We keep getting asked by robotics clubs, schools and home builders for a bare tracked chassis, sold as a kit, that they can put their own electronics on. They want to spend their time on the robot, not on making something that drives straight. Can you design one? It comes with its motors but no battery, controller or sensors. Buyers bring a 12 V pack and a two-channel driver. Their boards take M3 screws, in all sorts of hole patterns. Many also add lamps front and rear, in holders that need a 9 mm hole, and want a spot at the front where a sensor gets a clear view.

It should carry 6 kg on its deck, do at least 0.35 m/s on a level floor, and turn on the spot, also on carpet with the full load. It lives indoors, so dry and a bit dusty, with door strips to cross: leave at least 12 mm under the body. It has to fit our storage boxes, so no more than 330 mm long, 260 wide and 140 high when built. Children lift it, so keep the bare chassis under 1.4 kg.

We expect to sell about 3,000 kits a year. Parts should cost us no more than 45 euros a kit, so be careful with tooling and don't put in anything the buyer can add later. A teenager should be able to build it in an afternoon with ordinary hand tools, and fix it the same way. Tracks wear and stretch, and I don't want people throwing the thing out because of that. How you make the parts and where you buy them is up to you.

---

**What 6 kg on carpet asks for**

With a 1.2 kg chassis the loaded robot weighs 7.2 × 9.81 = 71 N. Driving straight is easy: at 10% rolling resistance the two tracks pull 7 N together. Turning on the spot is the hard case, because the tracks scrub sideways. With even ground pressure and a friction of 0.9 on carpet, each track needs 0.9 × 71 × L / (4 × B), where L is the ground contact and B the distance between track centres.

The structure has a different worst case. When the robot is about to rear, the two rear road wheels carry everything, 35 N each.

**A short footprint under a long track**

The obvious layout puts the end wheels on the floor. With the idler and sprocket 232 mm apart and B at 191 mm, each track would need 19 N to turn, plus 3.5 N rolling. I lift both ends instead and put three road wheels between them, with 168.5 mm of contact. That brings the pull down to 14 + 3.5 = 17.5 N. The raised ends also help at door strips.

The sprocket is at the rear, so the ground run is the taut one when driving forward. The upper run passes over a roller.

**Two motors end to end**

On a sprocket of 24.8 mm pitch radius, 17.5 N is 0.43 N m. A 25 mm brushed gearmotor for 12 V and 160 rpm should give about 0.29 N m continuously and 0.93 N m stalled. Loaded turns on carpet therefore run it over its rating but well under stall, so they must be short. Driving straight takes 0.09 N m a side. Encoders would cost money that many buyers don't need to spend, so there are none.

Each motor reaches 55 mm inward, solder tags included. Two in line fit the 138 mm between the side plates with 28 mm to spare for wires. A frame narrower than 110 mm would need one motor ahead of the other, and then the two tracks would differ.

**A frame of flat sheet**

Six plates of 2 mm aluminium 5052-H32 are laser cut, bent where needed and powder coated. At 3,000 a year this needs no press tools. Steel of 1.5 mm would add about 0.5 kg and break the mass limit. Acrylic is cheap, but it is brittle round the axle holes.

The side plates carry everything. The front deck, nose plate and rear plate sit between them on folded flanges, and the top deck closes the frame. With 6 kg spread over the top deck, the line of slots 8 mm from its middle is the weakest: 77 mm of metal is left, and 914 N mm / (77 × 2² / 6) = 18 MPa. Slots 3.2 mm wide take M3 board screws in many patterns. The front deck lies 31 mm lower and reaches 15 mm further forward, so a small sensor on its front slots can look ahead. Between the two decks there are 29 mm for a low board. The nose and rear plates each have two lamp holes, cut at 9.2 mm.

**One wheel for ten places**

Road wheels, idlers and rollers are all the same moulded acetal wheel, 37 mm across and 10 mm wide. One mould then makes 30,000 a year. Each turns on a 626 bearing, because acetal running straight on a bolt's thread would wear.

The axle is an M6 × 40 bolt standing out from the side plate. The bearing's middle is 26.5 mm from the plate, so 35 N gives 0.93 N m. Skidding can add 32 N sideways at the floor, 24 mm below the axle, or 0.77 N m. Together that is about 160 MPa in the thread core. With some 70 MPa from a stalled track and 60 MPa from the nut's preload, it stays under the 340 MPa yield of a class 4.8 bolt. Moulded nylon spacers set the distance. Nylon creeps, so the lock nut is set by angle: to no end play, then an eighth of a turn.

**Links that can be taken out**

A moulded rubber belt is quiet and has few parts, but a tear ends it, and a stretched one can't be shortened. I choose moulded ABS links on steel pins, 70 a side at 9.1 mm pitch. One link mould serves both tracks, and a damaged link can be replaced.

Hinge wear lengthens the loop. The roller's axle therefore sits in an upright slot, from 68 to 94.5 mm above the floor. The whole slot is worth about 9.3 mm of loop, just over one pitch, so a worn track can lose a link and be tensioned again.

**A sprocket on a 4 mm shaft**

A one-piece plastic sprocket would be cheap, but its bore would have to hold the shaft's flat. At stall that is 930 N mm / 0.88 mm = 1,060 N on 10.6 mm², or 100 MPa, too much for the plastic. An aluminium hub takes the shaft instead and drives two laser-cut toothed discs, joined by three bought brass pillars. The discs are anodised, since powder coat would clog their keyed holes.

The sprocket overhangs. The track's middle is 22 mm beyond the start of the shaft's flat, where the section modulus is 5.2 mm³, so 17.5 N bends the shaft to 74 MPa, and a stalled pull of 38 N to 161 MPa. With about 75 MPa of shear from the stalled torque that equals 207 MPa, which common shaft steel takes. Fatigue at the flat's end has yet to be worked out. The plain bush will wear too.

**Leads**

Each motor has two leads with free ends, coiled between the motors. The buyer brings them up to the driver behind the top deck's rear edge. Two large openings in that deck take wires from the front deck. The motors face opposite ways, so one is wired in reverse. The driver should stand about 4.5 A a channel, the expected stall current.

**Building and repairing it**

The three cross plates go on the left side plate, then the right side plate closes the frame. On each side follow the motor, the wheels, the sprocket and the track. The top deck comes last, so the inside stays open until then. The nuts of its front screws are held from the front, between the two decks. The belly is open too, which leaves the roller's nut within reach for tensioning. A motor comes out once its track is open and its sprocket is off.

**Check against the brief**

- **Size:** met, 300 × 230 × 124 mm over tracks, tail and deck screws, within 330 × 260 × 140 mm.
- **Mass:** met, 1.2 kg by estimate, under 1.4 kg.
- **Room under the body:** met, 16.5 mm below the side plates for 12 mm asked.
- **Speed:** 17 × 9.1 mm × 160 / 60 = 0.41 m/s, met for 0.35 m/s at the motor's stated speed. With 6 kg on board, 0.41 × (1 − 0.09 / 0.93) = 0.37 m/s is too close to call, so to be tested.
- **6 kg on the deck:** met for the deck's strength, 18 MPa against a yield of about 160 MPa, but not shown for the side plates, whose bending round the axles must be worked out before release. There are also limits on driving. A top deck that left the whole front deck open would have its middle only 25.5 mm ahead of the rear road wheels. A load centred there, 30 mm above the deck, would rear at about 25.5 / 153 = 0.17 g or 9 degrees, leaving out the chassis's own weight. That is too little for a robot that children handle, so the top deck and the side plates' flanges under it sit 168.5 / 2 − 25.5 = 59 mm further forward. All of the deck is then between the outer road wheels, and the same load rears only at 84 / 153 = 0.55 g or 29 degrees. The price is that it covers most of the front deck. The motors' stalled pull, 2 × 38 = 76 N on a robot of 71 N, could still rear it, so the driver must take at least 0.3 s to reach full speed or to stop, which is 0.14 g. A ramp of 10 degrees adds 0.17 g, and steeper ones are to be avoided. Whether buyers accept these limits is still to be asked. Heavy loads belong over the middle road wheels, since the deck's ends are only 8 mm inside the outer ones.
- **Turning on carpet, fully loaded:** to be tested. It exceeds the motors' continuous rating by half, so their supplier must first say how long they bear it, or stronger ones are needed.
- **12 V:** met, with 12 V motors.
- **Driving straight:** not shown. Without encoders it takes two motors of like speed, so their spread must be known.
- **Dust:** to be tested on the open track hinges.
- **Front sensor:** met, on the top deck's front slots. From there, 123 mm above the floor, a sensor looks out over the front deck at 92 mm. A small one can also stand on the front deck's own front slots, ahead of the top deck.
- **M3 boards:** not met for every hole pattern, nor shown for the common ones, which must still be laid over the slots, and the slots moved where one doesn't fit. Boards with rarer patterns need an adapter plate, which the buyer can add.
- **Lamps:** the holes lose about 0.1 mm to the coating. Cut at 9 mm they would keep 8.9 mm, too small for a 9 mm holder, so they are cut at 9.2 mm, which leaves 9.1 mm. The holders' fit is to be tested.
- **Hand tools, an afternoon, repair:** to be tested, mainly for the pressed bearings and track pins. Everything else is screwed. Spacer creep means retightening a wheel that rocks. Hinge and bush life are to be tested.
- **Worn tracks:** to be tested. They can be tightened, and repaired link by link, but the slot is worth only about 0.2 mm more than a link, so one can be taken out only when the roller is near the top. If that proves too tight, the slot must grow.
- **45 euros:** not costed. Parts and moulds need quotes. Sheet without press tools, one wheel mould, one link mould and motors without encoders serve it.

design.py (build123d, millimetres) builds the pieces and their assembly, and ends with product, the parts list, where each made piece names the folder of its shop programs. Its other words: bodies: what moves as one, the first standing still; joins: how the copies of a body hold; joints: a tree, each at 0 in the pose drawn; loops: pins that close a linkage; couples: gears, screws, belts and cables; rolls: how it runs on the floor; cables: drawn only; order: each copy with the way it comes from, and how far; show: about six seconds of the product at work; along: threaded on before the wire is fixed; carries: the load of its use; yearly: how many are made in a year; spec: the ratings, loads, sizes and flows of such a product; drives: what moves each axis; tools: tool points with their payload. Part 1 of 2:

FILE: design.py
"""Tracked robot chassis kit: aluminium frame, two gearmotors, two pinned plastic tracks. The nose is at -x, left is -y."""

from math import asin, atan2, cos, degrees, dist, hypot, pi, radians, sin, sqrt, tan

from build123d import *


# Sheet
SHEET = 2
BEND_R = 2
BEND_OUT = BEND_R + SHEET
M3_HOLE = 3.4
M6_HOLE = 6.4
SLOT_W = 3.2
FRAME_IN = 69  # half the room between the side plates
FRAME_OUT = FRAME_IN + SHEET
FLANGE_IN = FRAME_IN - SHEET
FLANGE_SCREW_DEPTH = 7
FLANGE_DEPTH = 12
FRAME_SCREW_L = 10
WAFER_D, WAFER_H = 6, 1  # head of the M3 screws

# Axes, as (x, z)
ROAD_Z = 24
ROAD_WHEELS = [(-97, ROAD_Z), (-10, ROAD_Z), (71.5, ROAD_Z)]
IDLER = (-125.5, 58)
ROLLER_X = 9
SPROCKET = (106.5, 59.5)
SIDES = {"left": -1, "right": 1}

# Top deck
DECK_Z = 121  # underside
DECK_X = (-89, 63)  # midway between the outer road wheels, so that a load doesn't rear the robot
DECK_HALF = 68
DECK_R = 3
DECK_SCREWS = [(x, y) for x in (-77, 51) for y in (-60, 60)]
DECK_SLOTS_ALONG = [  # x from, x to, y
    (-66, -20, -61), (-12.5, 39, -61), (-66, -20, 61), (-12.5, 39, 61), (-5.5, 10.5, -55.5),
    (-5.5, 10.5, -33.5), (-5.5, 10.5, -28), (-1, 16.5, -14), (-2, 23, -8), (-5.5, 10.5, 14), (-5.5, 10.5, 20), (-5.5, 28, 33.5),
    (-59, -42, -13.5), (-69, -48.5, -8), (-53.5, -42, 0), (-71, -20, 33.5), (-56, -34, 47.5),
]
DECK_SLOTS_ACROSS = [(-48, -4, -79.5), (4, 48, -79.5), (7, 28, -56.5), (-43, 43, -9.5), (-43, 43, 36)]  # y from, y to, x
DECK_OPENINGS = [((-42, -46), 36, 14, 4), ((-26, 0), 20, 34, 5)]  # centre, length, width, cut corner

# Side plate: corners as (x, z, radius)
SIDE_TOP_X = (-89, 61)
SIDE_BEND_Z = DECK_Z - BEND_OUT
LOBE_R = 7.5
SIDE_OUTLINE = [  # an axle stands for the lobe round it
    (SIDE_TOP_X[0], SIDE_BEND_Z, 0), (-100, 92, 2), (-122, 70, 3), (-135, 65, 5), (-135, 56, 5),
    ROAD_WHEELS[0], (-86.5, 25.5, 6), (-69, 32, 10), (-37, 32, 10), (-20.5, 25.5, 6), ROAD_WHEELS[1], (0.5, 25.5, 6), (14, 32, 10), (37, 32, 10),
    (61.5, 24, 6), ROAD_WHEELS[2], (150, 49.5, 3), (145.5, 83.5, 3), (64, 108, 4), (64, 114, 2),
    (SIDE_TOP_X[1], SIDE_BEND_Z, 0),
]
SIDE_WINDOWS = [
    [(-61, 72.5, 5), (-1, 72.5, 3), (1, 56.5, 3), (-56, 56.5, 4)],
    [(17, 72.5, 3), (57, 72.5, 3), (62, 56.5, 3), (19, 56.5, 3)],
    [(-82, 110.5, 3), (-20, 110.5, 3), (-20, 97, 3), (-88, 97, 3)],
]
SPARE_HOLES = [(59, 112), (10.5, 45.5), (-75, 47), (-94.5, 47)]
# The roller is pushed up this slot to tension the track. A new track has its running sag at 73 and is taut at 80; the rest takes up
# another 6.7 mm of loop. The whole slot is worth 9.3
ROLLER_SLOT_Z = (68, 94.5)
LIP_Y = 63  # inner edge of the top flange
TAB_Y = 50
TAB_LENGTH = 22
TAB_R = 1.5
BOSS_HOLE = 7.5

# Front deck
FRONT_Z = 92  # top face
FRONT_X = (-104, -38)
FRONT_FLANGE_X = -96
FRONT_TIP_HALF = 62
FRONT_SCREWS = [(x, FRONT_Z - FLANGE_SCREW_DEPTH) for x in (-78, -48)]
FRONT_SLOTS = [*[(a, b, x) for x in (-87, -55) for a, b in ((-56.5, -8), (8, 56.5))], (-60, -26.5, -99.5), (-20, 20, -99.5), (26.5, 60, -99.5)]

# Nose and rear plates: x runs up the plate from the lamp holes, z = 0 is the outer face
NOSE_AT, NOSE_SLOPE = (-114, 76), 45
NOSE_HALF = 13
NOSE_PEAK, NOSE_PEAK_HALF = 21, 43
NOSE_BROW, NOSE_BROW_HALF = 16.5, (37, 40)
REAR_AT, REAR_SLOPE = (147, 65.5), 82
REAR_HALF = 14.5
END_SCREW_X = 6
GRILLE_W = 3.6
GRILLE_SLOTS = [(-39, 39, -7.5), (-43, 43, 0), (-39, 39, 7.5)]
LAMP_D, LAMP_Y = 9.2, 52  # the coating takes about 0.1 of the hole, and the holders need 9
FLANGE_R = 2

# Free wheel, on a 626 bearing
TRACK_Y = 95.5
WHEEL_D, WHEEL_W, WHEEL_EDGE_R = 37, 10, 0.8
BEARING_BORE, BEARING_D, BEARING_W = 6, 19, 6
BEARING_RING_D, BEARING_EDGE = 10.2, 0.3
SHIELD_D = 16
WHEEL_PRESS = 0.2  # more than the moulded seat scatters
WHEEL_BACK_BORE = 10  # smaller than the long spacer, so that the wheel is captive between that and its bearing
WHEEL_WALL, WHEEL_RIB, WHEEL_RIBS, WHEEL_COLLAR = 2.5, 1.2, 6, 1.5  # back cored out to even walls
WHEEL_POCKET_R = 0.4
WHEEL_Y = TRACK_Y - WHEEL_W / 2
WHEEL_END_GAP = 0.5  # to the long spacer, and to the bearing's shield and inner ring
SHOULDER_Z = WHEEL_W - BEARING_W
BEARING_Y = WHEEL_Y + SHOULDER_Z
SPACER_BORE = 6.2
LONG_SPACER_D, LONG_SPACER_L = 11.3, WHEEL_Y - WHEEL_END_GAP - FRAME_OUT  # at its foot; the draft leaves 10.9 at the wheel
SHORT_SPACER_D = 9.5  # bears on the inner ring only
GATE_FLAT = 0.5  # on the short spacer, so that the gate's vestige clears the wheel
SHORT_SPACER_L = BEARING_Y - FRAME_OUT - LONG_SPACER_L
AXLE_L = 40
DRAFT, TREAD_DRAFT = 1, 0.6
LEAD_IN = 0.4

# Track link: x runs from its own pin to the next, z = 0 is the pins' plane, +z the ground side
PITCH = 9.1
LINKS = 70
TRACK_W = 39
KNUCKLE_R = 1.8
HINGE_PLAY = 0.2
HINGE_HALF, HINGE_LEAD_IN = 18.9, 0.3
BAR_KNUCKLES = [(-HINGE_HALF, -15.4), (-12.3, -6.7), (-2.7, 2.7), (6.7, 12.3), (15.4, HINGE_HALF)]  # y from, y to
FORK_KNUCKLES = [(a[1] + HINGE_PLAY, b[0] - HINGE_PLAY) for a, b in zip(BAR_KNUCKLES, BAR_KNUCKLES[1:])]
BAR_W, BAR_TOP, BAR_HALF, BAR_R = 2.2, 3.7, 16.6, 0.5
PIP_D, PIP_DEPTH = 0.9, 0.3
SIPE_W, SIPE_ANGLE = 0.5, 30  # slanted grooves across the bar, as deep as the pip
RIB_W, RIB_TOP, RIB_END = 1.2, 3, 6.8  # ribs as thin as will fill
RIB_Y = (2.1, 7.3, 11.7, 16)
CLEAT_X, CLEAT_W, CLEAT_H = 3.3, 1, 0.5  # on each end of the shoe
TOOTH_WINDOW_W, TOOTH_WINDOW_X = 3.2, 2.2
HORN_H, HORN_L, HORN_TIP_L, HORN_R = 5.5, 4, 3.2, 1.2
HORN_Y, HORN_TIP_Y = (5.5, 7.9), (5.9, 7.2)  # its two flanks at the root and at the tip
HORN_CHAMFER, HORN_ROOT_R = 0.6, 0.4
PIN_D, PIN_L, PIN_POINT_D, PIN_POINT_L = 1.5, 37.5, 0.9, 0.8
PIN_HEAD_D, PIN_HEAD_H = 2.4, 0.5  # stops the press, and keeps the pin from walking in
SEAT_BORE, KNURL_L = 1.6, 3.2
KNURL_D = SEAT_BORE + 0.01  # the knurl at its mean, too light to craze the knuckle; its crests stand 0.05 higher and bite in
WAIST_D, WAIST_L, WAIST_FLANK = 1.41, 0.4, 15  # a waist in the middle knuckle lies in the pin's groove, and keeps it from walking out
GROOVE_D, GROOVE_L = 1.3, 0.74
BAR_BORE, FORK_BORE = 1.55, 1.7  # the pin lies still in the one and turns in the other
# Both are set back by their play, so that the pin lies straight and the taut track has the sprocket's pitch at both edges
BAR_BORE_X, FORK_BORE_X = (BAR_BORE - PIN_D) / 2, PITCH - (FORK_BORE - PIN_D) / 2

# Sprocket
TEETH = 17
PITCH_R = PITCH / 2 / sin(pi / TEETH)
TIP_R, ROOT_R = 27, 22.4
TOOTH_ROOT_W, TOOTH_TIP_W, TOOTH_R = 4.4, 2, 0.6
DISC_WINDOW_R, DISC_WEB, DISC_WINDOW_CORNER = 19, 10, 1.5
PILLAR_R, PILLAR_L, PILLAR_AF = 13.5, 17, 4.7
INDEX_R, INDEX_D = 19, 2
DISC_Y = (TRACK_Y - PILLAR_L / 2 - SHEET, TRACK_Y + PILLAR_L / 2)  # inboard faces of the inner and the outer disc
TOOTH_ROW_Y = (PILLAR_L + SHEET) / 2
DISC_PLAY, FLAT_PLAY = 0.2, 0.08  # on the round of a disc's centre hole, and across its two broached flats
HUB_D, HUB_Y = 10, 72.5
HUB_L = DISC_Y[1] - HUB_Y
HUB_AF, HUB_FLAT_Z = 8, DISC_Y[0] - HUB_Y - 0.5  # flats that drive the inner disc and set its teeth in line with the outer one's
SPIGOT_D, SPIGOT_AF, SPIGOT_L = 7, 5.6, 1.8
RELIEF_W, RELIEF_DEPTH = 0.5, 0.15  # lets the outer disc lie flat on the shoulder
HUB_LEAD_IN = 0.3
DISC_HOLES = {"inner": (HUB_D + DISC_PLAY, HUB_AF), "outer": (SPIGOT_D + DISC_PLAY, SPIGOT_AF)}  # diameter, across the flats
HUB_BORE_L, HUB_PILOT_D, HUB_PILOT_L = 10.5, 3.8, 11.5
SET_SCREW_D, SET_SCREW_Z, SET_SCREW_L = 3, 4.5, 4
HUB_SCREW_D, HUB_SCREW_PITCH, HUB_SCREW_L = 4, 0.7, 8
HUB_THREAD_L, HUB_TAP_DRILL, HUB_DRILL_L = 9, 3.3, 11.5
DRILL_POINT = tan(radians(31))

# The track's run
CORNER_R, CORNER_OUT = 14, 5.5  # the ground run bends up just beyond the outer road wheels
WRAP_PLAY = 0.1
SAG, SAG_R = 2, 400  # the slack hangs between roller and idler
GROUND_LINK = 10  # the link under the middle road wheel, counted from the front
GROUND_PIN_X = -17.5
GROUND_TRAVEL = 8 * PITCH
HINGE_RANGE = 48  # each way, until two links meet

# Gearmotor, 25 mm family: z = 0 is the mounting face, the shaft points to +z, +y is down
GEARBOX_D, GEARBOX_L, SLEEVE_T = 24.8, 21, 0.5
GEARBOX_FRONT_T, GEARBOX_BASE_T, SEAM = 4, 4.5, 0.3
BOSS_D, BOSS_L = 7, 2.5
SHAFT_D, SHAFT_FLAT, SHAFT_L, FLAT_L = 4, 3.5, 12.5, 8
MOTOR_SCREW_R, MOTOR_SCREW_L = 8.5, 5
CAN_D, CAN_L, CAN_T = 24.4, 30.5, 0.8
CAN_END = -GEARBOX_L - CAN_L
VENT = [(2.4, -28), (4.2, -28), (4.2, -33), (2.8, -37), (2.4, -37)]  # (x, z)
DIMPLE_Z, DIMPLE_W, DIMPLE_L = -23.3, 2.6, 1
CAP_T, CAP_BOSS_D, CAP_BOSS_L, CRIMP_W = 2, 6.4, 1.8, 2.4
CAP_HOLE_D, CAP_HOLE_R = 1.4, 6.5
TAG_R, TAG_L, TAG_W, TAG_T = 9, 3.5, 2, 0.4
MOTOR_RPM = 160
SHAFT_FIT, RUNNING_PLAY = 0.02, 0.04
STAGES = [(12, 22), (12, 20), (10, 22), (10, 22), (10, 23)]  # teeth of pinion and wheel, 34:1 in all
MODULES, FACES, GEAR_PIN_D = (0.35, 0.35, 0.35, 0.35, 0.4), (1.4, 1.6, 2.2, 3, 4.2), 1.5  # hardened steel gears, wider toward the output
ROTOR_SHAFT_D, ARMATURE_D, ARMATURE_Z = 2, 16, (-41, -27)
WINDING_D, WINDING_END = 13, 3
COMMUTATOR_D, BRUSH_W = 5, 2.4
MAGNET_T, MAGNET_Z, MAGNET_GAP = 3, (-43, -24.5), 9.5

# Motor leads, each pair twisted into a hank: centre, bearing, lean, radius, where the upper lead enters, sense
LEAD_D, LEAD_LAY = 1.3, 1.4
HANK_TURNS, HANK_TWISTS = 3, 5 / 3
HANKS = {"left": ((121, -7, 58), 30, 10, 11.5, 90, -1), "right": ((117, 8, 59), 45, -35, 10.5, 170, 1)}


def rounded(corners):
    """A face through corners (x, y, radius)."""
    with BuildSketch() as face:
        Polygon(*[c[:2] for c in corners], align=None)
        for x, y, r in corners:
            if r:
                fillet(face.vertices().sort_by_distance((x, y, 0))[0], r)
    return face.sketch if face.sketch.faces()[0].normal_at().Z > 0 else Sketch([-face.sketch.faces()[0]])


def slots(rows, width, across=True):
    """Slots given as (from, to, place), along y if across, else along x."""
    with BuildSketch() as sketch:
        for start, end, at in rows:
            middle = (start + end) / 2
            with Locations((at, middle) if across else (middle, at)):
                SlotOverall(end - start, width, rotation=90 * across)
    return sketch.sketch


def bend(x_from, x_to, y, z, side):
    """A quarter bend along x between a level sheet with its top at z and an upright one with its outer face at side * y."""
    with BuildPart() as part:
        with BuildSketch(Plane.YZ.offset(x_from)):
            with Locations((side * (y - BEND_OUT), z - BEND_OUT)):
                Circle(BEND_OUT)
                Circle(BEND_R, mode=Mode.SUBTRACT)
                Rectangle(BEND_OUT, BEND_OUT, align=(Align.MIN if side > 0 else Align.MAX, Align.MIN), mode=Mode.INTERSECT)
        extrude(amount=x_to - x_from)
    return part.part


def on_plate(at, slope, facing):
    """The frame of the nose plate (facing -1) or the rear plate (facing 1)."""
    up = radians(slope)
    return Plane((at[0], 0, at[1]), x_dir=(-facing * cos(up), 0, sin(up)), z_dir=(facing * sin(up), 0, cos(up))).location


NOSE = on_plate(NOSE_AT, NOSE_SLOPE, -1)
REAR = on_plate(REAR_AT, REAR_SLOPE, 1)
END_SCREWS = [(x, -FLANGE_SCREW_DEPTH) for x in (-END_SCREW_X, END_SCREW_X)]
FRAME_SCREWS = FRONT_SCREWS + [(p.X, p.Z) for plate in (NOSE, REAR) for p in [(plate * Pos(x, 0, z)).position for x, z in END_SCREWS]]


def lobe(before, axle, after):
    """The corner of an outline whose rounding is centred on an axle."""
    way_in = atan2(axle[1] - before[1], axle[0] - before[0]) - asin(LOBE_R / dist(before[:2], axle))
    way_out = atan2(after[1] - axle[1], after[0] - axle[0]) + asin(LOBE_R / dist(after[:2], axle))
    mean, reach = (way_in + way_out) / 2, LOBE_R / cos((way_out - way_in) / 2)
    return axle[0] + reach * sin(mean), axle[1] - reach * cos(mean), LOBE_R


def side_web():
    """The upright face of a side plate, in (x, z)."""
    with BuildSketch() as web:
        add(rounded([lobe(*SIDE_OUTLINE[k - 1:k + 2]) if corner in ROAD_WHEELS else corner for k, corner in enumerate(SIDE_OUTLINE)]))
        for window in SIDE_WINDOWS:
            add(rounded(window), mode=Mode.SUBTRACT)
        add(slots([(ROLLER_SLOT_Z[0] - M6_HOLE / 2, ROLLER_SLOT_Z[1] + M6_HOLE / 2, ROLLER_X)], M6_HOLE), mode=Mode.SUBTRACT)
        with Locations(*ROAD_WHEELS, IDLER):
            Circle(M6_HOLE / 2, mode=Mode.SUBTRACT)
        with Locations(*FRAME_SCREWS, *SPARE_HOLES):
            Circle(M3_HOLE / 2, mode=Mode.SUBTRACT)
        with Locations(SPROCKET):
            Circle(BOSS_HOLE / 2, mode=Mode.SUBTRACT)
            with PolarLocations(MOTOR_SCREW_R, 4):
                Circle(M3_HOLE / 2, mode=Mode.SUBTRACT)
    return web.sketch


def side_flange():
    """The top flange of the right side plate with its two deck tabs, in (x, y)."""
    (front, rear), root = SIDE_TOP_X, FRAME_OUT - BEND_OUT
    with BuildSketch() as flange:
        add(rounded([(front, root, 0), (front, TAB_Y, TAB_R), (front + TAB_LENGTH, TAB_Y, TAB_R), (front + TAB_LENGTH, LIP_Y, TAB_R),
                     (rear - TAB_LENGTH, LIP_Y, TAB_R), (rear - TAB_LENGTH, TAB_Y, TAB_R), (rear, TAB_Y, TAB_R), (rear, root, 0)]))
        with Locations(*[(x, y) for x, y in DECK_SCREWS if y > 0]):
            Circle(M3_HOLE / 2, mode=Mode.SUBTRACT)
    return flange.sketch


def make_right_side_plate():
    with BuildPart() as plate:
        extrude(Plane.XZ.offset(-FRAME_OUT) * side_web(), amount=SHEET, dir=(0, -1, 0))
        add(bend(*SIDE_TOP_X, FRAME_OUT, DECK_Z, 1))
        extrude(Plane.XY.offset(DECK_Z) * side_flange(), amount=SHEET, dir=(0, 0, -1))
    return plate.part


def make_left_side_plate():
    with BuildPart() as plate:
        add(make_right_side_plate())
        mirror(about=Plane.XZ, mode=Mode.REPLACE)
    return plate.part


def top_deck_face():
    with BuildSketch() as face:
        with Locations((sum(DECK_X) / 2, 0)):
            RectangleRounded(DECK_X[1] - DECK_X[0], 2 * DECK_HALF, DECK_R)
        add(slots(DECK_SLOTS_ALONG, SLOT_W, across=False), mode=Mode.SUBTRACT)
        add(slots(DECK_SLOTS_ACROSS, SLOT_W), mode=Mode.SUBTRACT)
        for centre, length, width, corner in DECK_OPENINGS:
            with BuildSketch(mode=Mode.SUBTRACT) as opening:
                with Locations(centre):
                    Rectangle(length, width)
                chamfer(opening.vertices(), corner)
                fillet(opening.vertices(), SHEET)
        with Locations(*DECK_SCREWS):
            Circle(M3_HOLE / 2, mode=Mode.SUBTRACT)
    return face.sketch


def make_top_deck():
    with BuildPart() as deck:
        extrude(top_deck_face(), amount=SHEET)
    return deck.part


def flange_face(x_from, x_to):
    """An end flange of a cross plate below its bend, in (x, z) from the plate's outer face."""
    with BuildSketch() as face:
        add(rounded([(x_from, -BEND_OUT, 0), (x_from, -FLANGE_DEPTH, FLANGE_R), (x_to, -FLANGE_DEPTH, FLANGE_R), (x_to, -BEND_OUT, 0)]))
    return face.sketch


def cross_plate(face, x_from, x_to, screws):
    """A face with its top at z = 0 and a flange turned down at each end, to fit between the side plates."""
    with BuildPart() as plate:
        extrude(face, amount=SHEET, dir=(0, 0, -1))
        for side in SIDES.values():
            add(bend(x_from, x_to, FRAME_IN, 0, side))
            extrude(Plane.XZ.offset(-side * FRAME_IN) * flange_face(x_from, x_to), amount=SHEET, dir=(0, -side, 0))
        with BuildSketch(Plane.XZ):
            with Locations(*screws):
                Circle(M3_HOLE / 2)
        extrude(amount=FRAME_IN, both=True, mode=Mode.SUBTRACT)
    return plate.part


FACE_HALF = FRAME_IN - BEND_OUT
FRONT_FLANGE = (FRONT_FLANGE_X, FRONT_X[1], [(x, z - FRONT_Z) for x, z in FRONT_SCREWS])
NOSE_FLANGE = (-NOSE_HALF, NOSE_HALF, END_SCREWS)
REAR_FLANGE = (-REAR_HALF, REAR_HALF, END_SCREWS)


def both_halves(half):
    """Corners (x, y, radius) of the +y half, followed by their mirror images."""
    return half + [(x, -y, r) for x, y, r in reversed(half) if y]


def front_deck_face():
    with BuildSketch() as face:
        add(rounded(both_halves([(FRONT_X[1], FACE_HALF, 0), (FRONT_FLANGE_X, FACE_HALF, 0), (FRONT_X[0], FRONT_TIP_HALF, FLANGE_R)])))
        add(slots(FRONT_SLOTS, SLOT_W), mode=Mode.SUBTRACT)
    return face.sketch


def grille_face(half):
    with BuildSketch() as face:
        add(rounded(both_halves(half)))
        add(slots(GRILLE_SLOTS, GRILLE_W), mode=Mode.SUBTRACT)
        with Locations((0, -LAMP_Y), (0, LAMP_Y)):
            Circle(LAMP_D / 2, mode=Mode.SUBTRACT)
    return face.sketch


def nose_face():
    return grille_face([(NOSE_BROW, NOSE_BROW_HALF[0], 1), (NOSE_HALF, NOSE_BROW_HALF[1], 1), (NOSE_HALF, FACE_HALF, 0),
                        (-NOSE_HALF, FACE_HALF, 0), (-NOSE_HALF, NOSE_PEAK_HALF, 10), (-NOSE_PEAK, 0, 10)])


def rear_face():
    return grille_face([(REAR_HALF, FACE_HALF, 0), (-REAR_HALF, FACE_HALF, 0)])


def make_front_deck():
    return cross_plate(front_deck_face(), *FRONT_FLANGE)


def make_nose_plate():
    return cross_plate(nose_face(), *NOSE_FLANGE)


def make_rear_plate():
    return cross_plate(rear_face(), *REAR_FLANGE)


def disc_face(hole_d, hole_af):
    """A sprocket disc. On the hub's flats, the pillar holes of the two discs meet only with their teeth and index holes in line."""
    with BuildSketch() as window:
        Circle(DISC_WINDOW_R)
        with Locations((-DISC_WEB, 0)):
            Rectangle(TIP_R, 2 * TIP_R, align=(Align.MAX, Align.CENTER), mode=Mode.INTERSECT)
        fillet(window.vertices(), DISC_WINDOW_CORNER)
    foot = sqrt(ROOT_R**2 - (TOOTH_ROOT_W / 2) ** 2)
    tooth = rounded(both_halves([(TIP_R, TOOTH_TIP_W / 2, TOOTH_R), (foot, TOOTH_ROOT_W / 2, 0)]))
    with BuildSketch() as face:
        Circle(ROOT_R)
        with PolarLocations(0, TEETH):
            add(tooth)
        with PolarLocations(0, 3):
            add(window.sketch, mode=Mode.SUBTRACT)
        with PolarLocations(PILLAR_R, 3):
            Circle(M3_HOLE / 2, mode=Mode.SUBTRACT)
        with Locations((INDEX_R, 0)):
            Circle(INDEX_D / 2, mode=Mode.SUBTRACT)
        with BuildSketch(mode=Mode.SUBTRACT):
            Circle(hole_d / 2)
            Rectangle(hole_af, hole_d, mode=Mode.INTERSECT)
    return face.sketch


def make_outer_sprocket_disc():
    with BuildPart() as disc:
        extrude(disc_face(*DISC_HOLES["outer"]), amount=SHEET)
    return disc.part


def make_inner_sprocket_disc():
    with BuildPart() as disc:
        extrude(disc_face(*DISC_HOLES["inner"]), amount=SHEET)
    return disc.part


def turned(profile):
    """A solid of revolution about z from points (radius, z)."""
    with BuildPart() as part:
        with BuildSketch(Plane.XZ):
            Polygon(*profile, align=None)
        revolve(axis=Axis.Z)
    return part.part


def make_hub():
    c, top, neck = HUB_LEAD_IN, HUB_L + SPIGOT_L, SPIGOT_D / 2 - RELIEF_DEPTH
    with BuildPart() as hub:
        add(turned([  # the bore takes the gearmotor's 4 mm shaft
            (0, HUB_PILOT_L + HUB_PILOT_D / 2 * DRILL_POINT), (HUB_PILOT_D / 2, HUB_PILOT_L), (HUB_PILOT_D / 2, HUB_BORE_L),
            (SHAFT_D / 2, HUB_BORE_L), (SHAFT_D / 2, c), (SHAFT_D / 2 + c, 0), (HUB_D / 2 - c, 0), (HUB_D / 2, c),
            (HUB_D / 2, HUB_L - c), (HUB_D / 2 - c, HUB_L), (neck, HUB_L), (neck, HUB_L + RELIEF_W), (SPIGOT_D / 2, HUB_L + RELIEF_W),
            (SPIGOT_D / 2, top - c), (SPIGOT_D / 2 - c, top),
            (HUB_SCREW_D / 2, top), (HUB_SCREW_D / 2, top - HUB_THREAD_L), (HUB_TAP_DRILL / 2, top - HUB_THREAD_L), (HUB_TAP_DRILL / 2, top - HUB_DRILL_L),
            (0, top - HUB_DRILL_L - HUB_TAP_DRILL / 2 * DRILL_POINT)]))
        body, spigot = (HUB_AF - FLAT_PLAY) / 2, (SPIGOT_AF - FLAT_PLAY) / 2
        with BuildSketch(Plane.XZ):  # two flats for each disc, with their lead-ins
            Polygon((body, HUB_FLAT_Z), (HUB_D, HUB_FLAT_Z), (HUB_D, top), (spigot - c, top), (spigot, top - c), (spigot, HUB_L), (body - c, HUB_L), (body, HUB_L - c), align=None)
            mirror(about=Plane.YZ)
        extrude(amount=HUB_D, both=True, mode=Mode.SUBTRACT)
        with BuildSketch(Plane.YZ):  # tapped for the set screw
            with Locations((0, SET_SCREW_Z)):
                Circle(SET_SCREW_D / 2)
        extrude(amount=HUB_D, mode=Mode.SUBTRACT)
    return hub.part


def make_wheel():
    """z = 0 is the inboard face; the 626 bearing is pressed in flush from the outboard one, against a shoulder under its outer ring."""
    lean, seat = tan(radians(DRAFT)), (BEARING_D - WHEEL_PRESS) / 2
    relief, floor = SHOULDER_Z - WHEEL_END_GAP, WHEEL_W - WHEEL_WALL
    bore, recess = WHEEL_BACK_BORE / 2, relief - WHEEL_WALL
    rim, boss = WHEEL_D / 2 - WHEEL_WALL, BEARING_D / 2 + WHEEL_WALL
    with BuildPart() as pocket:
        with BuildSketch() as mouth:
            Circle(rim)
            Circle(boss, mode=Mode.SUBTRACT)
            with PolarLocations(rim / 2, WHEEL_RIBS):
                Rectangle(rim + 1, WHEEL_RIB, mode=Mode.SUBTRACT)
        for face in mouth.sketch.faces():
            extrude(face, amount=floor, dir=(0, 0, 1), taper=DRAFT)
        fillet(pocket.edges().filter_by(lambda edge: edge.center().Z > LEAD_IN), WHEEL_POCKET_R)
    with BuildPart() as wheel:
        revolve(Plane.XZ * rounded([  # both edges of the tread are round, so that the horns slide past them
            (BEARING_D / 2, 0, 0), (WHEEL_D / 2, 0, WHEEL_EDGE_R), (WHEEL_D / 2 - WHEEL_W * tan(radians(TREAD_DRAFT)), WHEEL_W, WHEEL_EDGE_R),
            (seat + LEAD_IN, WHEEL_W, 0), (seat, WHEEL_W - LEAD_IN, 0), (seat, SHOULDER_Z, BEARING_EDGE),
            (SHIELD_D / 2, SHOULDER_Z, 0), (SHIELD_D / 2 - WHEEL_END_GAP, relief, WHEEL_POCKET_R), (bore, relief, 0), (bore + relief * lean, 0, 0),
            (bore + WHEEL_COLLAR, 0, 0), (bore + WHEEL_COLLAR + recess, recess, WHEEL_POCKET_R), (BEARING_D / 2 - recess, recess, WHEEL_POCKET_R)]), Axis.Z)
        add(pocket.part, mode=Mode.SUBTRACT)
    return wheel.part


def spacer(d, length):
    lean = length * tan(radians(TREAD_DRAFT))
    return turned([(SPACER_BORE / 2 + lean, 0), (d / 2, 0), (d / 2 - lean, length), (SPACER_BORE / 2, length)])


def make_long_spacer():
    return spacer(LONG_SPACER_D, LONG_SPACER_L)


def make_short_spacer():
    flat, lean = SHORT_SPACER_D / 2 - GATE_FLAT, SHORT_SPACER_L * tan(radians(TREAD_DRAFT))
    with BuildPart() as part:
        add(spacer(SHORT_SPACER_D, SHORT_SPACER_L))
        with BuildSketch(Plane.XZ):
            Polygon((flat, 0), (SHORT_SPACER_D, 0), (SHORT_SPACER_D, SHORT_SPACER_L), (flat - lean, SHORT_SPACER_L), align=None)
        extrude(amount=SHORT_SPACER_D, both=True, mode=Mode.SUBTRACT)
    return part.part


def across(y):
    """A sketch plane in (x, z) whose extrusions of a negative amount run toward +y."""
    return Plane.XZ.offset(-y)


ALONG_PIN = Rot(-90, 0, 0)  # turns z into y


def horn():
    """The guide horn on the link's +y side: a wedge with a round tip, its two corners chamfered on the wheel's side."""
    with BuildPart() as part:
        for z, length, (inner, outer) in ((-KNUCKLE_R, HORN_L, HORN_Y), (-KNUCKLE_R - HORN_H, HORN_TIP_L, HORN_TIP_Y)):
            with BuildSketch(Plane.XY.offset(z)) as section:
                with Locations((PITCH / 2, (inner + outer) / 2)):
                    Rectangle(length, outer - inner)
                chamfer(section.vertices().group_by(Axis.Y)[0], HORN_CHAMFER)
        loft(ruled=True)
        with BuildSketch(Plane.XZ) as side:
            with Locations((PITCH / 2, -KNUCKLE_R - HORN_H / 2)):
                Trapezoid(HORN_L, HORN_H, degrees(atan2(2 * HORN_H, HORN_L - HORN_TIP_L)), rotation=180)
            fillet(side.vertices().group_by(Axis.Y)[0], HORN_R)
        extrude(amount=-TRACK_W, mode=Mode.INTERSECT)
    return part.part


def make_track_link():
    clear = KNUCKLE_R + HINGE_PLAY
    with BuildPart() as link:
        with BuildSketch(Plane.XY.offset(-KNUCKLE_R)):  # the shoe, with a finger to each knuckle
            with Locations((PITCH / 2, 0)):
                Rectangle(PITCH - 2 * clear, TRACK_W)
            for x, knuckles in ((clear / 2, BAR_KNUCKLES), (PITCH - clear / 2, FORK_KNUCKLES)):
                for a, b in knuckles:
                    with Locations((x, (a + b) / 2)):
                        Rectangle(clear, b - a)
        extrude(amount=KNUCKLE_R)
        add([horn(), horn().mirror(Plane.XZ)])  # the wheels run between the two horns
        fillet(link.edges().filter_by_position(Axis.Z, -KNUCKLE_R, -KNUCKLE_R).filter_by(
            lambda edge: abs(edge.center().X - PITCH / 2) < HORN_L / 2 + HINGE_PLAY and abs(edge.center().Y) < HORN_Y[1] + HINGE_PLAY), HORN_ROOT_R)
        with BuildSketch():
            with Locations((TOOTH_WINDOW_X, -TOOTH_ROW_Y), (TOOTH_WINDOW_X, TOOTH_ROW_Y)):
                Rectangle(PITCH, TOOTH_WINDOW_W, align=(Align.MIN, Align.CENTER))
        extrude(amount=-KNUCKLE_R - HORN_H, mode=Mode.SUBTRACT)
        for a, b in BAR_KNUCKLES:
            with BuildSketch(across(a)):
                Circle(KNUCKLE_R)
            extrude(amount=a - b)
        for a, b in FORK_KNUCKLES:  # chamfered, to find their way between the next link's
            c = HINGE_LEAD_IN
            add(Pos(PITCH, 0) * ALONG_PIN * turned([(0, a), (KNUCKLE_R - c, a), (KNUCKLE_R, a + c), (KNUCKLE_R, b - c), (KNUCKLE_R - c, b), (0, b)]))
        with BuildSketch(across(-BAR_HALF)) as bar:  # the cross bar bridges the neighbour's knuckles
            with Locations((0, (clear + BAR_TOP) / 2)):
                Trapezoid(BAR_W, BAR_TOP - clear, 90 - 3 * DRAFT)
            fillet(bar.vertices().group_by(Axis.Y)[-1], BAR_R)
        extrude(amount=-2 * BAR_HALF)
        with BuildSketch(Plane.XY.offset(BAR_TOP)):
            Circle(PIP_D / 2)
            for side in SIDES.values():
                with Locations(*[(0, side * y) for y in RIB_Y[:-1]]):
                    Rectangle(2 * BAR_W, SIPE_W, rotation=-side * SIPE_ANGLE)
        extrude(amount=-PIP_DEPTH, mode=Mode.SUBTRACT)
        for a, b in BAR_KNUCKLES:
            a, b = max(a, -BAR_HALF), min(b, BAR_HALF)
            with Locations((0, (a + b) / 2, clear / 2)):
                Box(BAR_W, b - a, clear)
        for y in [side * y for y in RIB_Y for side in (-1, 1)]:
            with BuildSketch(across(y - RIB_W / 2)):
                Polygon((0, 0), (RIB_END, 0), (RIB_END, RIB_W / 2), (KNUCKLE_R + RIB_W, KNUCKLE_R / 2 + RIB_W / 2), (BAR_W / 2, RIB_TOP), (0, RIB_TOP), align=None)
            extrude(amount=-RIB_W)
        with Locations(*[(CLEAT_X, side * (BAR_HALF + HINGE_HALF) / 2, CLEAT_H / 2) for side in SIDES.values()]):
            Box(CLEAT_W, HINGE_HALF - BAR_HALF, CLEAT_H)
        with BuildSketch(Plane.XZ):
            with Locations((FORK_BORE_X, 0)):
                Circle(FORK_BORE / 2)
        extrude(amount=TRACK_W, both=True, mode=Mode.SUBTRACT)
        add(bar_bore(), mode=Mode.SUBTRACT)
    return link.part


def bar_bore():
    """The pin's way through the bar end: a seat with a lead-in at each edge, then the plain bore, and the waist in the middle."""
    step, seat, c = sum(FORK_KNUCKLES[-1]) / 2, SEAT_BORE / 2, HINGE_LEAD_IN
    half = [(0, TRACK_W), (seat + c, TRACK_W), (seat + c, HINGE_HALF), (seat, HINGE_HALF - c), (seat, step), (0, step)]
    waist = [(KNUCKLE_R / 2, (WAIST_L + (KNUCKLE_R - WAIST_D) / tan(radians(WAIST_FLANK))) / 2), (WAIST_D / 2, WAIST_L / 2)]
    with BuildPart() as bore:
        with BuildSketch(Plane.XZ):
            with Locations((BAR_BORE_X, 0)):
                Circle(BAR_BORE / 2)
        extrude(amount=step, both=True)
        add(ALONG_PIN * turned(waist + [(r, -y) for r, y in reversed(waist)]), mode=Mode.SUBTRACT)
        add([ALONG_PIN * turned([(r, side * y) for r, y in half]) for side in SIDES.values()])
    return bore.part


PIN_PROFILE = [(0, HINGE_HALF - PIN_L), (PIN_POINT_D / 2, HINGE_HALF - PIN_L), (PIN_D / 2, HINGE_HALF - PIN_L + PIN_POINT_L),
               (PIN_D / 2, HINGE_HALF - KNURL_L - HINGE_LEAD_IN), (KNURL_D / 2, HINGE_HALF - KNURL_L), (KNURL_D / 2, HINGE_HALF), (PIN_HEAD_D / 2, HINGE_HALF),
               (PIN_HEAD_D / 2, HINGE_HALF + PIN_HEAD_H / 2), ((PIN_HEAD_D - PIN_HEAD_H) / 2, HINGE_HALF + PIN_HEAD_H), (0, HINGE_HALF + PIN_HEAD_H)]


def make_track_pin():
    """z = 0 is the middle of the track; the head lies on the link's outboard knuckle, and the knurl grips it."""
    with BuildPart() as pin:
        add(turned(PIN_PROFILE))
        with BuildSketch():
            Circle(PIN_D)
            Circle(GROOVE_D / 2, mode=Mode.SUBTRACT)
        extrude(amount=GROOVE_L / 2, both=True, mode=Mode.SUBTRACT)
    return pin.part


# Bought parts

def pitch_r(k, teeth):
    return MODULES[k] * teeth / 2


def stage_z(k):
    """Where the gears of stage k begin."""
    return GEARBOX_BASE_T - GEARBOX_L + RUNNING_PLAY + sum(FACES[:k])


def gear_pins():
    """The two fixed pins; the compound gears sit on them in turn."""
    first, between, last = [pitch_r(k, sum(STAGES[k])) for k in (0, 1, -1)]
    y = (first**2 + last**2 - between**2) / (2 * first)
    return [(0, first), (sqrt(last**2 - y**2), y)]


def gear_blank(k, wheel, z_from, z_to):
    """The pinion or the wheel of stage k in the bought gearbox, drawn at its pitch circle"""
    r = pitch_r(k, STAGES[k][wheel]) - RUNNING_PLAY
    return [(r, z_from), (r, z_to)]


def make_gearbox():
    r, room, base = GEARBOX_D / 2, GEARBOX_D / 2 - SLEEVE_T, GEARBOX_BASE_T - GEARBOX_L
    bush, throat = (SHAFT_D + RUNNING_PLAY) / 2, pitch_r(0, STAGES[0][0]) + SLEEVE_T
    seams = [point for z in (-GEARBOX_FRONT_T, base) for point in ((r, z + SEAM), (r - SEAM, z), (r, z - SEAM))]
    with BuildPart() as case:
        add(turned([(bush, BOSS_L), (BOSS_D / 2, BOSS_L), (BOSS_D / 2, 0), (r - SEAM, 0), (r, -SEAM), *seams, (r, 2 * SEAM - GEARBOX_L), (r - 2 * SEAM, -GEARBOX_L),
                    (throat, -GEARBOX_L), (throat, base), (room, base), (room, -GEARBOX_FRONT_T), (bush, -GEARBOX_FRONT_T)]))
        with BuildSketch(Plane.XY.offset(base)):
            with Locations(*gear_pins()):
                Circle(GEAR_PIN_D / 2)
        extrude(amount=-base - GEARBOX_FRONT_T)
        with BuildSketch():  # two M3 holes, 17 apart
            with PolarLocations(MOTOR_SCREW_R, 2):
                Circle(1.5)
        extrude(amount=-GEARBOX_FRONT_T, mode=Mode.SUBTRACT)
    return case.part


def compound_gear(k):
    """The wheel of stage k with the pinion of the next."""
    bore, low, step, top = (GEAR_PIN_D + RUNNING_PLAY) / 2, stage_z(k), stage_z(k + 1) - RUNNING_PLAY, stage_z(k + 2) - RUNNING_PLAY
    return turned([(bore, low), *gear_blank(k, True, low, step), *gear_blank(k + 1, False, step, top), (bore, top)])


def make_output_shaft():
    low, top = stage_z(len(STAGES) - 1), -GEARBOX_FRONT_T - RUNNING_PLAY
    r, ring, c = (SHAFT_D - SHAFT_FIT) / 2, BOSS_L + RUNNING_PLAY, LEAD_IN  # a retaining ring lies on the bush
    with BuildPart() as shaft:
        add(turned([(0, low), *gear_blank(-1, True, low, top), (r, top), (r, ring), (BOSS_D / 2 - c, ring), (BOSS_D / 2 - c, ring + c),
                    (r, ring + c), (r, SHAFT_L - c), (r - c, SHAFT_L), (0, SHAFT_L)]))
        with Locations((SHAFT_FLAT - SHAFT_D / 2, 0, SHAFT_L)):
            Box(SHAFT_D, SHAFT_D, FLAT_L, align=(Align.MIN, Align.CENTER, Align.MAX), mode=Mode.SUBTRACT)
    return shaft.part


def make_motor_can():
    r, front, rim, bush = CAN_D / 2, -GEARBOX_L, CAN_END + CAP_T, (ROTOR_SHAFT_D + RUNNING_PLAY) / 2
    with BuildPart() as can:
        add(turned([(bush, front), (r - CAN_T, front), (r, front - CAN_T), (r, rim + SEAM), (r - SEAM, rim), (r, rim - SEAM), (r, CAN_END),
                    (r - CAN_T, CAN_END), (r - CAN_T, front - 2 * CAN_T),
                    (CAP_BOSS_D / 2, front - 2 * CAN_T), (CAP_BOSS_D / 2, ARMATURE_Z[1] + WINDING_END + RUNNING_PLAY), (bush, ARMATURE_Z[1] + WINDING_END + RUNNING_PLAY)]))
        with BuildSketch(Plane.XZ):  # two vents, left where the magnets' stops are lanced
            Polygon(*VENT, align=None)
            mirror(about=Plane.YZ)
        extrude(amount=-CAN_D, mode=Mode.SUBTRACT)
        with Locations((0, 0, DIMPLE_Z)):
            with PolarLocations(r, 4, start_angle=45):
                Box(CAN_T, DIMPLE_W, DIMPLE_L, mode=Mode.SUBTRACT)
        with Locations((0, 0, CAN_END)):  # crimps that hold the end cap
            with PolarLocations(r, 2, start_angle=75):
                Box(CAN_T, CRIMP_W, 2 * CAP_T, mode=Mode.SUBTRACT)
    return can.part


def make_magnet():
    with BuildPart() as magnet:
        with BuildSketch(Plane.XY.offset(MAGNET_Z[0])):
            Circle(CAN_D / 2 - CAN_T)
            Circle(CAN_D / 2 - CAN_T - MAGNET_T, mode=Mode.SUBTRACT)
            with Locations((MAGNET_GAP / 2, 0)):
                Rectangle(CAN_D, CAN_D, align=(Align.MIN, Align.CENTER), mode=Mode.INTERSECT)
        extrude(amount=MAGNET_Z[1] - MAGNET_Z[0])
    return magnet.part


def make_motor_end_cap():
    r, bush, inside = CAN_D / 2 - CAN_T, (ROTOR_SHAFT_D + RUNNING_PLAY) / 2, CAN_END + CAP_T
    with BuildPart() as cap:
        add(turned([(0, CAN_END - CAP_BOSS_L), (CAP_BOSS_D / 2 - LEAD_IN, CAN_END - CAP_BOSS_L), (CAP_BOSS_D / 2, CAN_END), (r, CAN_END), (r, inside),
                    (bush, inside), (bush, CAN_END - RUNNING_PLAY), (0, CAN_END - RUNNING_PLAY)]))
        with BuildSketch(Plane.XY.offset(CAN_END)):
            with PolarLocations(CAP_HOLE_R, 2):
                Circle(CAP_HOLE_D / 2)
        extrude(amount=CAP_T, mode=Mode.SUBTRACT)
        for side in (-1, 1):  # a solder tag outside, its brush inside
            with Locations((0, side * TAG_R, CAN_END - TAG_L / 2)):
                Box(TAG_W, TAG_T, TAG_L)
            with Locations((0, side * (TAG_R + (COMMUTATOR_D + RUNNING_PLAY) / 2) / 2, inside + BRUSH_W / 2)):
                Box(BRUSH_W, TAG_R - (COMMUTATOR_D + RUNNING_PLAY) / 2, BRUSH_W)
    return cap.part


def make_motor_rotor():
    r, (low, top), collar = ROTOR_SHAFT_D / 2, ARMATURE_Z, CAN_END + CAP_T + RUNNING_PLAY
    with BuildPart() as rotor:
        add(turned([(0, CAN_END), (r, CAN_END), (r, collar), (COMMUTATOR_D / 2, collar), (COMMUTATOR_D / 2, low - WINDING_END), (WINDING_D / 2 - 1, low - WINDING_END),
                    (WINDING_D / 2, low), (WINDING_D / 2, top), (WINDING_D / 2 - 1, top + WINDING_END), (r, top + WINDING_END), (r, stage_z(0)),
                    *gear_blank(0, False, stage_z(0), stage_z(1) - 2 * RUNNING_PLAY), (0, stage_z(1) - 2 * RUNNING_PLAY)]))
        with BuildSketch(Plane.XY.offset(low)):  # three laminated poles
            Circle(ARMATURE_D / 2)
            with PolarLocations(ARMATURE_D / 2, 3):
                Rectangle(ARMATURE_D / 2, ROTOR_SHAFT_D, mode=Mode.SUBTRACT)
        extrude(amount=top - low)
    return rotor.part


def pan_screw(d, length, head_d, head_h):
    """A pan or truss head screw with a cross recess."""
    with BuildPart() as screw:
        with BuildSketch(Plane.XZ):
            with BuildLine():
                Polyline((0, head_h), (0, -length), (0.38 * d, -length), (d / 2, 0.12 * d - length), (d / 2, 0), (head_d / 2, 0), (head_d / 2, 0.4 * head_h))
                ThreePointArc((head_d / 2, 0.4 * head_h), (0.42 * head_d, 0.78 * head_h), (0.28 * head_d, head_h))
                Line((0.28 * head_d, head_h), (0, head_h))
            make_face()
        revolve(axis=Axis.Z)
        for plane in (Plane.XZ, Plane.YZ):
            with BuildSketch(plane):
                Polygon((-d / 2, head_h), (-d / 8, 0.3 * head_h), (d / 8, 0.3 * head_h), (d / 2, head_h), align=None)
            extrude(amount=d / 9, both=True, mode=Mode.SUBTRACT)
    return screw.part


def wafer_screw(length):
    """An M3 screw with a thin flat head; its cross recess reaches down into the shank."""
    with BuildPart() as screw:
        add(turned([(0, WAFER_H), (0, -length), (1.2, -length), (1.5, 0.3 - length), (1.5, 0), (WAFER_D / 2, 0), (WAFER_D / 2, WAFER_H - 0.3), (WAFER_D / 2 - 0.3, WAFER_H)]))
        for plane in (Plane.XZ, Plane.YZ):
            with BuildSketch(plane):
                Polygon((-1.5, WAFER_H), (-0.4, -0.6), (0.4, -0.6), (1.5, WAFER_H), align=None)
            extrude(amount=0.3, both=True, mode=Mode.SUBTRACT)
    return screw.part


def hexagon(af, height, d):
    """A nut or pillar, chamfered at both ends."""
    corner = af / sqrt(3)
    c = (corner - af / 2) * tan(radians(30))
    with BuildPart() as nut:
        with BuildSketch():
            RegularPolygon(corner, 6)
        extrude(amount=height)
        add(turned([(d / 2, 0), (0.49 * af, 0), (1.01 * corner, c), (1.01 * corner, height - c), (0.49 * af, height), (d / 2, height)]), mode=Mode.INTERSECT)
    return nut.part


def make_axle_nut():
    with BuildPart() as nut:
        add(hexagon(10, 5.2, 6))
        add(turned([(3, 5.2), (4.7, 5.2), (4.7, 6.3), (4, 7), (3, 7)]))
    return nut.part


def make_set_screw():
    with BuildPart() as screw:
        add(turned([(0, 0), (1.5, 0), (1.5, 0.36 - SET_SCREW_L), (1.14, -SET_SCREW_L), (0, -SET_SCREW_L)]))
        with BuildSketch():
            RegularPolygon(0.75, 6, major_radius=False)
        extrude(amount=-1.5, mode=Mode.SUBTRACT)
    return screw.part


def make_bearing_inner_ring():
    return turned([(BEARING_BORE / 2, 0), (BEARING_RING_D / 2, 0), (BEARING_RING_D / 2, BEARING_W), (BEARING_BORE / 2, BEARING_W)])


def make_bearing_outer_ring():
    bore, shield, sunk = BEARING_RING_D / 2 + 0.05, SHIELD_D / 2, 0.3
    half = [(bore, sunk), (shield, sunk), (shield, 0), (BEARING_D / 2 - BEARING_EDGE, 0), (BEARING_D / 2, BEARING_EDGE)]
    return turned(half + [(r, BEARING_W - z) for r, z in reversed(half)])


# Placing the track

GROUND_Z = ROAD_Z - WHEEL_D / 2 - KNUCKLE_R  # of the pins
WRAP_R = hypot(WHEEL_D / 2 + KNUCKLE_R, PITCH / 2) + WRAP_PLAY  # of the pins round a wheel


def track_line(roller_z):
    """The pins' line as straights and arcs (start, heading, length, curvature): rearward along the ground, up round the sprocket, over the roller, down round the idler."""
    front, rear = [((x, GROUND_Z + CORNER_R), CORNER_R) for x in (ROAD_WHEELS[0][0] - CORNER_OUT, ROAD_WHEELS[-1][0] + CORNER_OUT)]
    slope, above = atan2(roller_z - IDLER[1], ROLLER_X - IDLER[0]), WRAP_R - SAG + SAG_R
    slack = ((IDLER[0] + ROLLER_X) / 2 - above * sin(slope), (IDLER[1] + roller_z) / 2 + above * cos(slope))
    rounds = [front, rear, (SPROCKET, PITCH_R), ((ROLLER_X, roller_z), WRAP_R), (slack, -SAG_R), (IDLER, WRAP_R)]
    pairs = list(zip(rounds, rounds[1:] + rounds[:1]))
    ways = [atan2(b[1] - a[1], b[0] - a[0]) - asin((rb - ra) / dist(a, b)) for (a, ra), (b, rb) in pairs]
    line = []
    for ((a, ra), (b, rb)), way, next_way in zip(pairs, ways, ways[1:] + ways[:1]):
        start, end = [(c[0] + r * sin(way), c[1] - r * cos(way)) for c, r in ((a, ra), (b, rb))]
        line += [(start, way, dist(start, end), 0), (end, way, rb * ((next_way - way + pi) % (2 * pi) - pi), 1 / rb)]
    return line


def point_on(line, run):
    run %= sum(part[2] for part in line)
    for (x, z), way, length, curve in line:
        if run <= length:
            break
        run -= length
    chord, way = 2 * sin(run * curve / 2) / curve if curve else run, way + run * curve / 2
    return x + chord * cos(way), z + chord * sin(way)


def lay_pins(line, travel=0):
    """The pins, a pitch apart, from the ground link once round and on to the ground link again."""
    run = GROUND_PIN_X + travel - line[0][0][0]
    pins = [point_on(line, run)]
    for _ in range(LINKS):
        for _ in range(5):
            run += PITCH - dist(pins[-1], point_on(line, run))
        pins.append(point_on(line, run))
    return pins


def tensioned():
    """How high the roller stands in its slot when the loop of LINKS links just closes."""
    low, high = ROLLER_SLOT_Z
    for _ in range(20):
        z = (low + high) / 2
        pins = lay_pins(track_line(z))
        low, high = (z, high) if pins[-1][0] > pins[0][0] else (low, z)
    return z


def track_pose(travel):
    """The pins, numbered from the front of the ground run, and the bend at each in degrees, when the track has run on by travel."""
    pins = lay_pins(TRACK_LINE, travel)[:-1]
    pins = pins[1 - GROUND_LINK:] + pins[:1 - GROUND_LINK]
    ways = [degrees(atan2(b[1] - a[1], b[0] - a[0])) for a, b in zip(pins, pins[1:] + pins[:1])]
    return pins, [(ways[k] - ways[k - 1] + 180) % 360 - 180 for k in range(LINKS)]


ROLLER = (ROLLER_X, tensioned())
AXLES = {"front road wheel": ROAD_WHEELS[0], "middle road wheel": ROAD_WHEELS[1], "rear road wheel": ROAD_WHEELS[2], "idler": IDLER, "roller": ROLLER}
TRACK_LINE = track_line(ROLLER[1])
PINS, BENDS = track_pose(0)
LAST_PIN = max(PINS)
DRIVEN_LINK = next(k for k, at in enumerate(PINS) if dist(at, SPROCKET) < PITCH_R + WRAP_PLAY)  # the first in mesh on the taut side
TOOTH_ANGLE = atan2(LAST_PIN[1] - SPROCKET[1], LAST_PIN[0] - SPROCKET[0]) + 9 * pi / TEETH  # a tooth stands midway between two pins


def outward(at, y, side, angle=0):
    """A place on a cross axis at (x, z), y from the middle, with z pointing outboard and x turned up by angle."""
    return Plane((at[0], side * y, at[1]), x_dir=(cos(angle), 0, sin(angle)), z_dir=(0, side, 0)).location

def link_place(k, side):
    (x, z), (x1, z1) = PINS[k], PINS[(k + 1) % LINKS]
    return Plane((x, side * TRACK_Y, z), x_dir=(x1 - x, 0, z1 - z), z_dir=(z1 - z, 0, x - x1)).location


def on_axles(y):
    return [outward(at, y, side) for side in SIDES.values() for at in AXLES.values()]


def on_sprockets(y):
    return [outward(SPROCKET, y, side, TOOTH_ANGLE) for side in SIDES.values()]


def on_pillars(y):
    return [place * Rot(0, 0, 120 * k) * Pos(PILLAR_R, 0) for place in on_sprockets(y) for k in range(3)]


def on_motors(y):
    return [outward(SPROCKET, y, side, pi * (side < 0)) for side in SIDES.values()]


GEARS = ["First gear", "Second gear", "Third gear", "Fourth gear"]
FLIP = Rot(180, 0, 0)
SET_SCREW = Pos(SHAFT_FLAT - SHAFT_D / 2 + SET_SCREW_L, 0, SET_SCREW_Z) * Rot(0, 90, 0)

if __name__ == "__main__":
    wheel, link, pin = make_wheel(), make_track_link(), make_track_pin()
    long_spacer, short_spacer = make_long_spacer(), make_short_spacer()
    inner_ring, outer_ring = make_bearing_inner_ring(), make_bearing_outer_ring()
    inner_disc, outer_disc, hub = make_inner_sprocket_disc(), make_outer_sprocket_disc(), make_hub()
    gearbox, shaft, gears = make_gearbox(), make_output_shaft(), [Pos(gear_pins()[k % 2]) * compound_gear(k) for k in range(len(GEARS))]
    can, magnet, end_cap, rotor = make_motor_can(), make_magnet(), make_motor_end_cap(), make_motor_rotor()
    axle_bolt, axle_nut = pan_screw(6, AXLE_L, 12, 4.6), make_axle_nut()
    frame_screw, frame_nut = wafer_screw(FRAME_SCREW_L), hexagon(5.5, 2.4, 3)
    motor_screw, hub_screw = wafer_screw(MOTOR_SCREW_L), pan_screw(HUB_SCREW_D, HUB_SCREW_L, 9.4, 2.5)
    pillar, set_screw = hexagon(PILLAR_AF, PILLAR_L, 3), make_set_screw()
    NUT_ANGLES = [0, 0] + [radians(NOSE_SLOPE)] * 2 + [-radians(REAR_SLOPE)] * 2  # a flat of each nut faces the bend

    assembly = Compound(children=[
        Pos() * make_left_side_plate(),  # Left side plate-1
        Pos() * make_right_side_plate(),  # Right side plate-1
        Pos(0, 0, DECK_Z) * make_top_deck(),  # Top deck-1
        Pos(0, 0, FRONT_Z) * make_front_deck(),  # Front deck-1
        NOSE * make_nose_plate(),  # Nose plate-1
        REAR * make_rear_plate(),  # Rear plate-1
        *[outward(at, FRAME_OUT, side) * frame_screw for side in SIDES.values() for at in FRAME_SCREWS],  # Frame screw
        *[outward(at, FLANGE_IN, side, angle) * FLIP * frame_nut for side in SIDES.values() for at, angle in zip(FRAME_SCREWS, NUT_ANGLES)],  # Frame nut
        *[Pos(x, y, DECK_Z + SHEET) * frame_screw for x, y in DECK_SCREWS],  # Frame screw
        *[Pos(x, y, DECK_Z - SHEET) * FLIP * frame_nut for x, y in DECK_SCREWS],  # Frame nut
        *[place * wheel for place in on_axles(WHEEL_Y)],  # Wheel
        *[place * outer_ring for place in on_axles(BEARING_Y)],  # Bearing outer ring
        *[place * inner_ring for place in on_axles(BEARING_Y)],  # Bearing inner ring
        *[place * long_spacer for place in on_axles(FRAME_OUT)],  # Long spacer
        *[place * short_spacer for place in on_axles(FRAME_OUT + LONG_SPACER_L)],  # Short spacer
        *[place * axle_bolt for place in on_axles(BEARING_Y + BEARING_W)],  # Axle bolt
        *[place * FLIP * axle_nut for place in on_axles(FRAME_IN)],  # Axle lock nut
        *[place * gearbox for place in on_motors(FRAME_IN)],  # Gearbox
        *[place * can for place in on_motors(FRAME_IN)],  # Motor can
        *[place * Rot(0, 0, turn) * magnet for place in on_motors(FRAME_IN) for turn in (0, 180)],  # Motor magnet
        *[place * end_cap for place in on_motors(FRAME_IN)],  # Motor end cap
        *[place * rotor for place in on_motors(FRAME_IN)],  # Motor rotor
        *[place * gears[0] for place in on_motors(FRAME_IN)],  # First gear
        *[place * gears[1] for place in on_motors(FRAME_IN)],  # Second gear
        *[place * gears[2] for place in on_motors(FRAME_IN)],  # Third gear
        *[place * gears[3] for place in on_motors(FRAME_IN)],  # Fourth gear
        *[place * shaft for place in on_sprockets(FRAME_IN)],  # Output shaft
        *[place * Pos(x, 0) * motor_screw for place in on_motors(FRAME_OUT) for x in (-MOTOR_SCREW_R, MOTOR_SCREW_R)],  # Motor screw
        *[place * hub for place in on_sprockets(HUB_Y)],  # Hub
        *[place * SET_SCREW * set_screw for place in on_sprockets(HUB_Y)],  # Set screw
        *[place * inner_disc for place in on_sprockets(DISC_Y[0])],  # Inner sprocket disc
        *[place * outer_disc for place in on_sprockets(DISC_Y[1])],  # Outer sprocket disc
        *[place * pillar for place in on_pillars(DISC_Y[0] + SHEET)],  # Pillar
        *[place * FLIP * frame_screw for place in on_pillars(DISC_Y[0])],  # Pillar screw
        *[place * frame_screw for place in on_pillars(DISC_Y[1] + SHEET)],  # Pillar screw
        *[place * hub_screw for place in on_sprockets(DISC_Y[1] + SHEET)],  # Hub screw
        *[link_place(k, side) * link for side in SIDES.values() for k in range(LINKS)],  # Track link
        *[outward(at, TRACK_Y, side) * pin for side in SIDES.values() for at in PINS],  # Track pin
    ])


def copies(piece, first, count=1):
    return [f"{piece}-{first + k}" for k in range(count)]


def made(folder, material, finish):
    return {"folder": folder, "material": material, "finish": finish}


def tapped(d, pitch, start, end):
    return {"male": False, "d": d, "pitch": pitch, "from": start, "to": end}


def m3_screw(length):
    # The small screws come with a thread lock patch
    return {"bought": f"wafer head screw M3x{length}, cross recess, thread lock patch", "finish": "zinc steel", "material": "steel",
            "threads": [{"male": True, "d": 3, "pitch": 0.5, "from": [0, 0, 0], "to": [0, 0, -length]}]}


def screwed(first, count, outside):
    """Steps of the order: frame screws from outside, their nuts from inside."""
    return [{"put": copies("Frame screw", first, count), "from": outside, "travel": 15},
            {"put": copies("Frame nut", first, count), "from": [-v for v in outside], "travel": 8}]


def gearmotor_part(finish, material, grams):
    return {"bought": "25 mm spur gearbox 34:1 with 370 brushed DC motor, 12 V 160 rpm", "finish": finish, "material": material, "grams": grams}


def hinge(name, on, moves, at, **more):
    """A cross axis; a positive turn is the one of driving forward."""
    return {"name": name, "type": "hinge", "on": on, "moves": moves, "at": list(at), "axis": [0, -1, 0], **more}


def lead(hand, upper):
    """One lead from its solder tag into the hank, where its end lies free for the buyer's driver."""
    side, (centre, bearing, lean, r, entry, sense) = SIDES[hand], HANKS[hand]
    hank = Pos(centre) * Rot(0, 0, bearing) * Rot(90 - lean, 0, 0)

    def strand(angle):
        twist = radians(HANK_TWISTS * angle + 180 / HANK_TURNS * upper)
        return (hank * Rot(0, 0, angle) * Pos(r + LEAD_LAY * cos(twist), 0, LEAD_LAY * sin(twist))).position

    way = sense if upper else -sense
    angles = [(entry if upper else -entry) + way * step for step in range(0, 360 * HANK_TURNS - 30, 40)]
    tag = [SPROCKET[0], side * (FRAME_IN + CAN_END - TAG_L), SPROCKET[1] + (TAG_R if upper else -TAG_R)]
    return {"d": LEAD_D, "finish": "#1f5fd0 plastic", "through": [["frame", tag, [0, -side, 0]]] + [
        ["frame", [round(v, 2) for v in strand(a)], [round(v, 2) for v in (strand(a + way) - strand(a - way)).normalized()]] for a in angles]}


def drive_to(start, end, seconds, steps_a_pitch=4):
    count, steps = round(abs(end - start) / PITCH * steps_a_pitch), []
    before = track_pose(start)[1]
    for k in range(1, count + 1):
        travel = start + (end - start) * k / count
        bends, move = track_pose(travel)[1], {"roll": travel}
        for hand in SIDES:
            move[f"{hand} sprocket"] = travel / (TEETH * PITCH) * 360
            move[f"{hand} idler"] = move[f"{hand} roller"] = degrees(travel / WRAP_R)
            move.update({f"{hand} pin {j + 1}": bends[j] - BENDS[j] for j in range(LINKS) if j != CLOSING_PIN and abs(bends[j] - before[j]) > 1e-4})
        steps.append({"move": {name: round(value, 3) for name, value in move.items()}, "seconds": round(seconds / count, 3), "steady": True})
        before = bends
    return steps


BLACK_SHEET = ("aluminium 5052-H32", "#1c1c1e paint")
BLACK_DISC = ("aluminium 5052-H32", "#1c1c1e anodised")  # no paint in the keyed holes or under the hub screw
CLOSING_PIN = GROUND_LINK + 40  # in the slack run
bodies, joints, joins, loops, couples, drives, road_wheels = {"frame": []}, [], [], [], [], [], []
order = [{"put": ["Left side plate-1"]}]
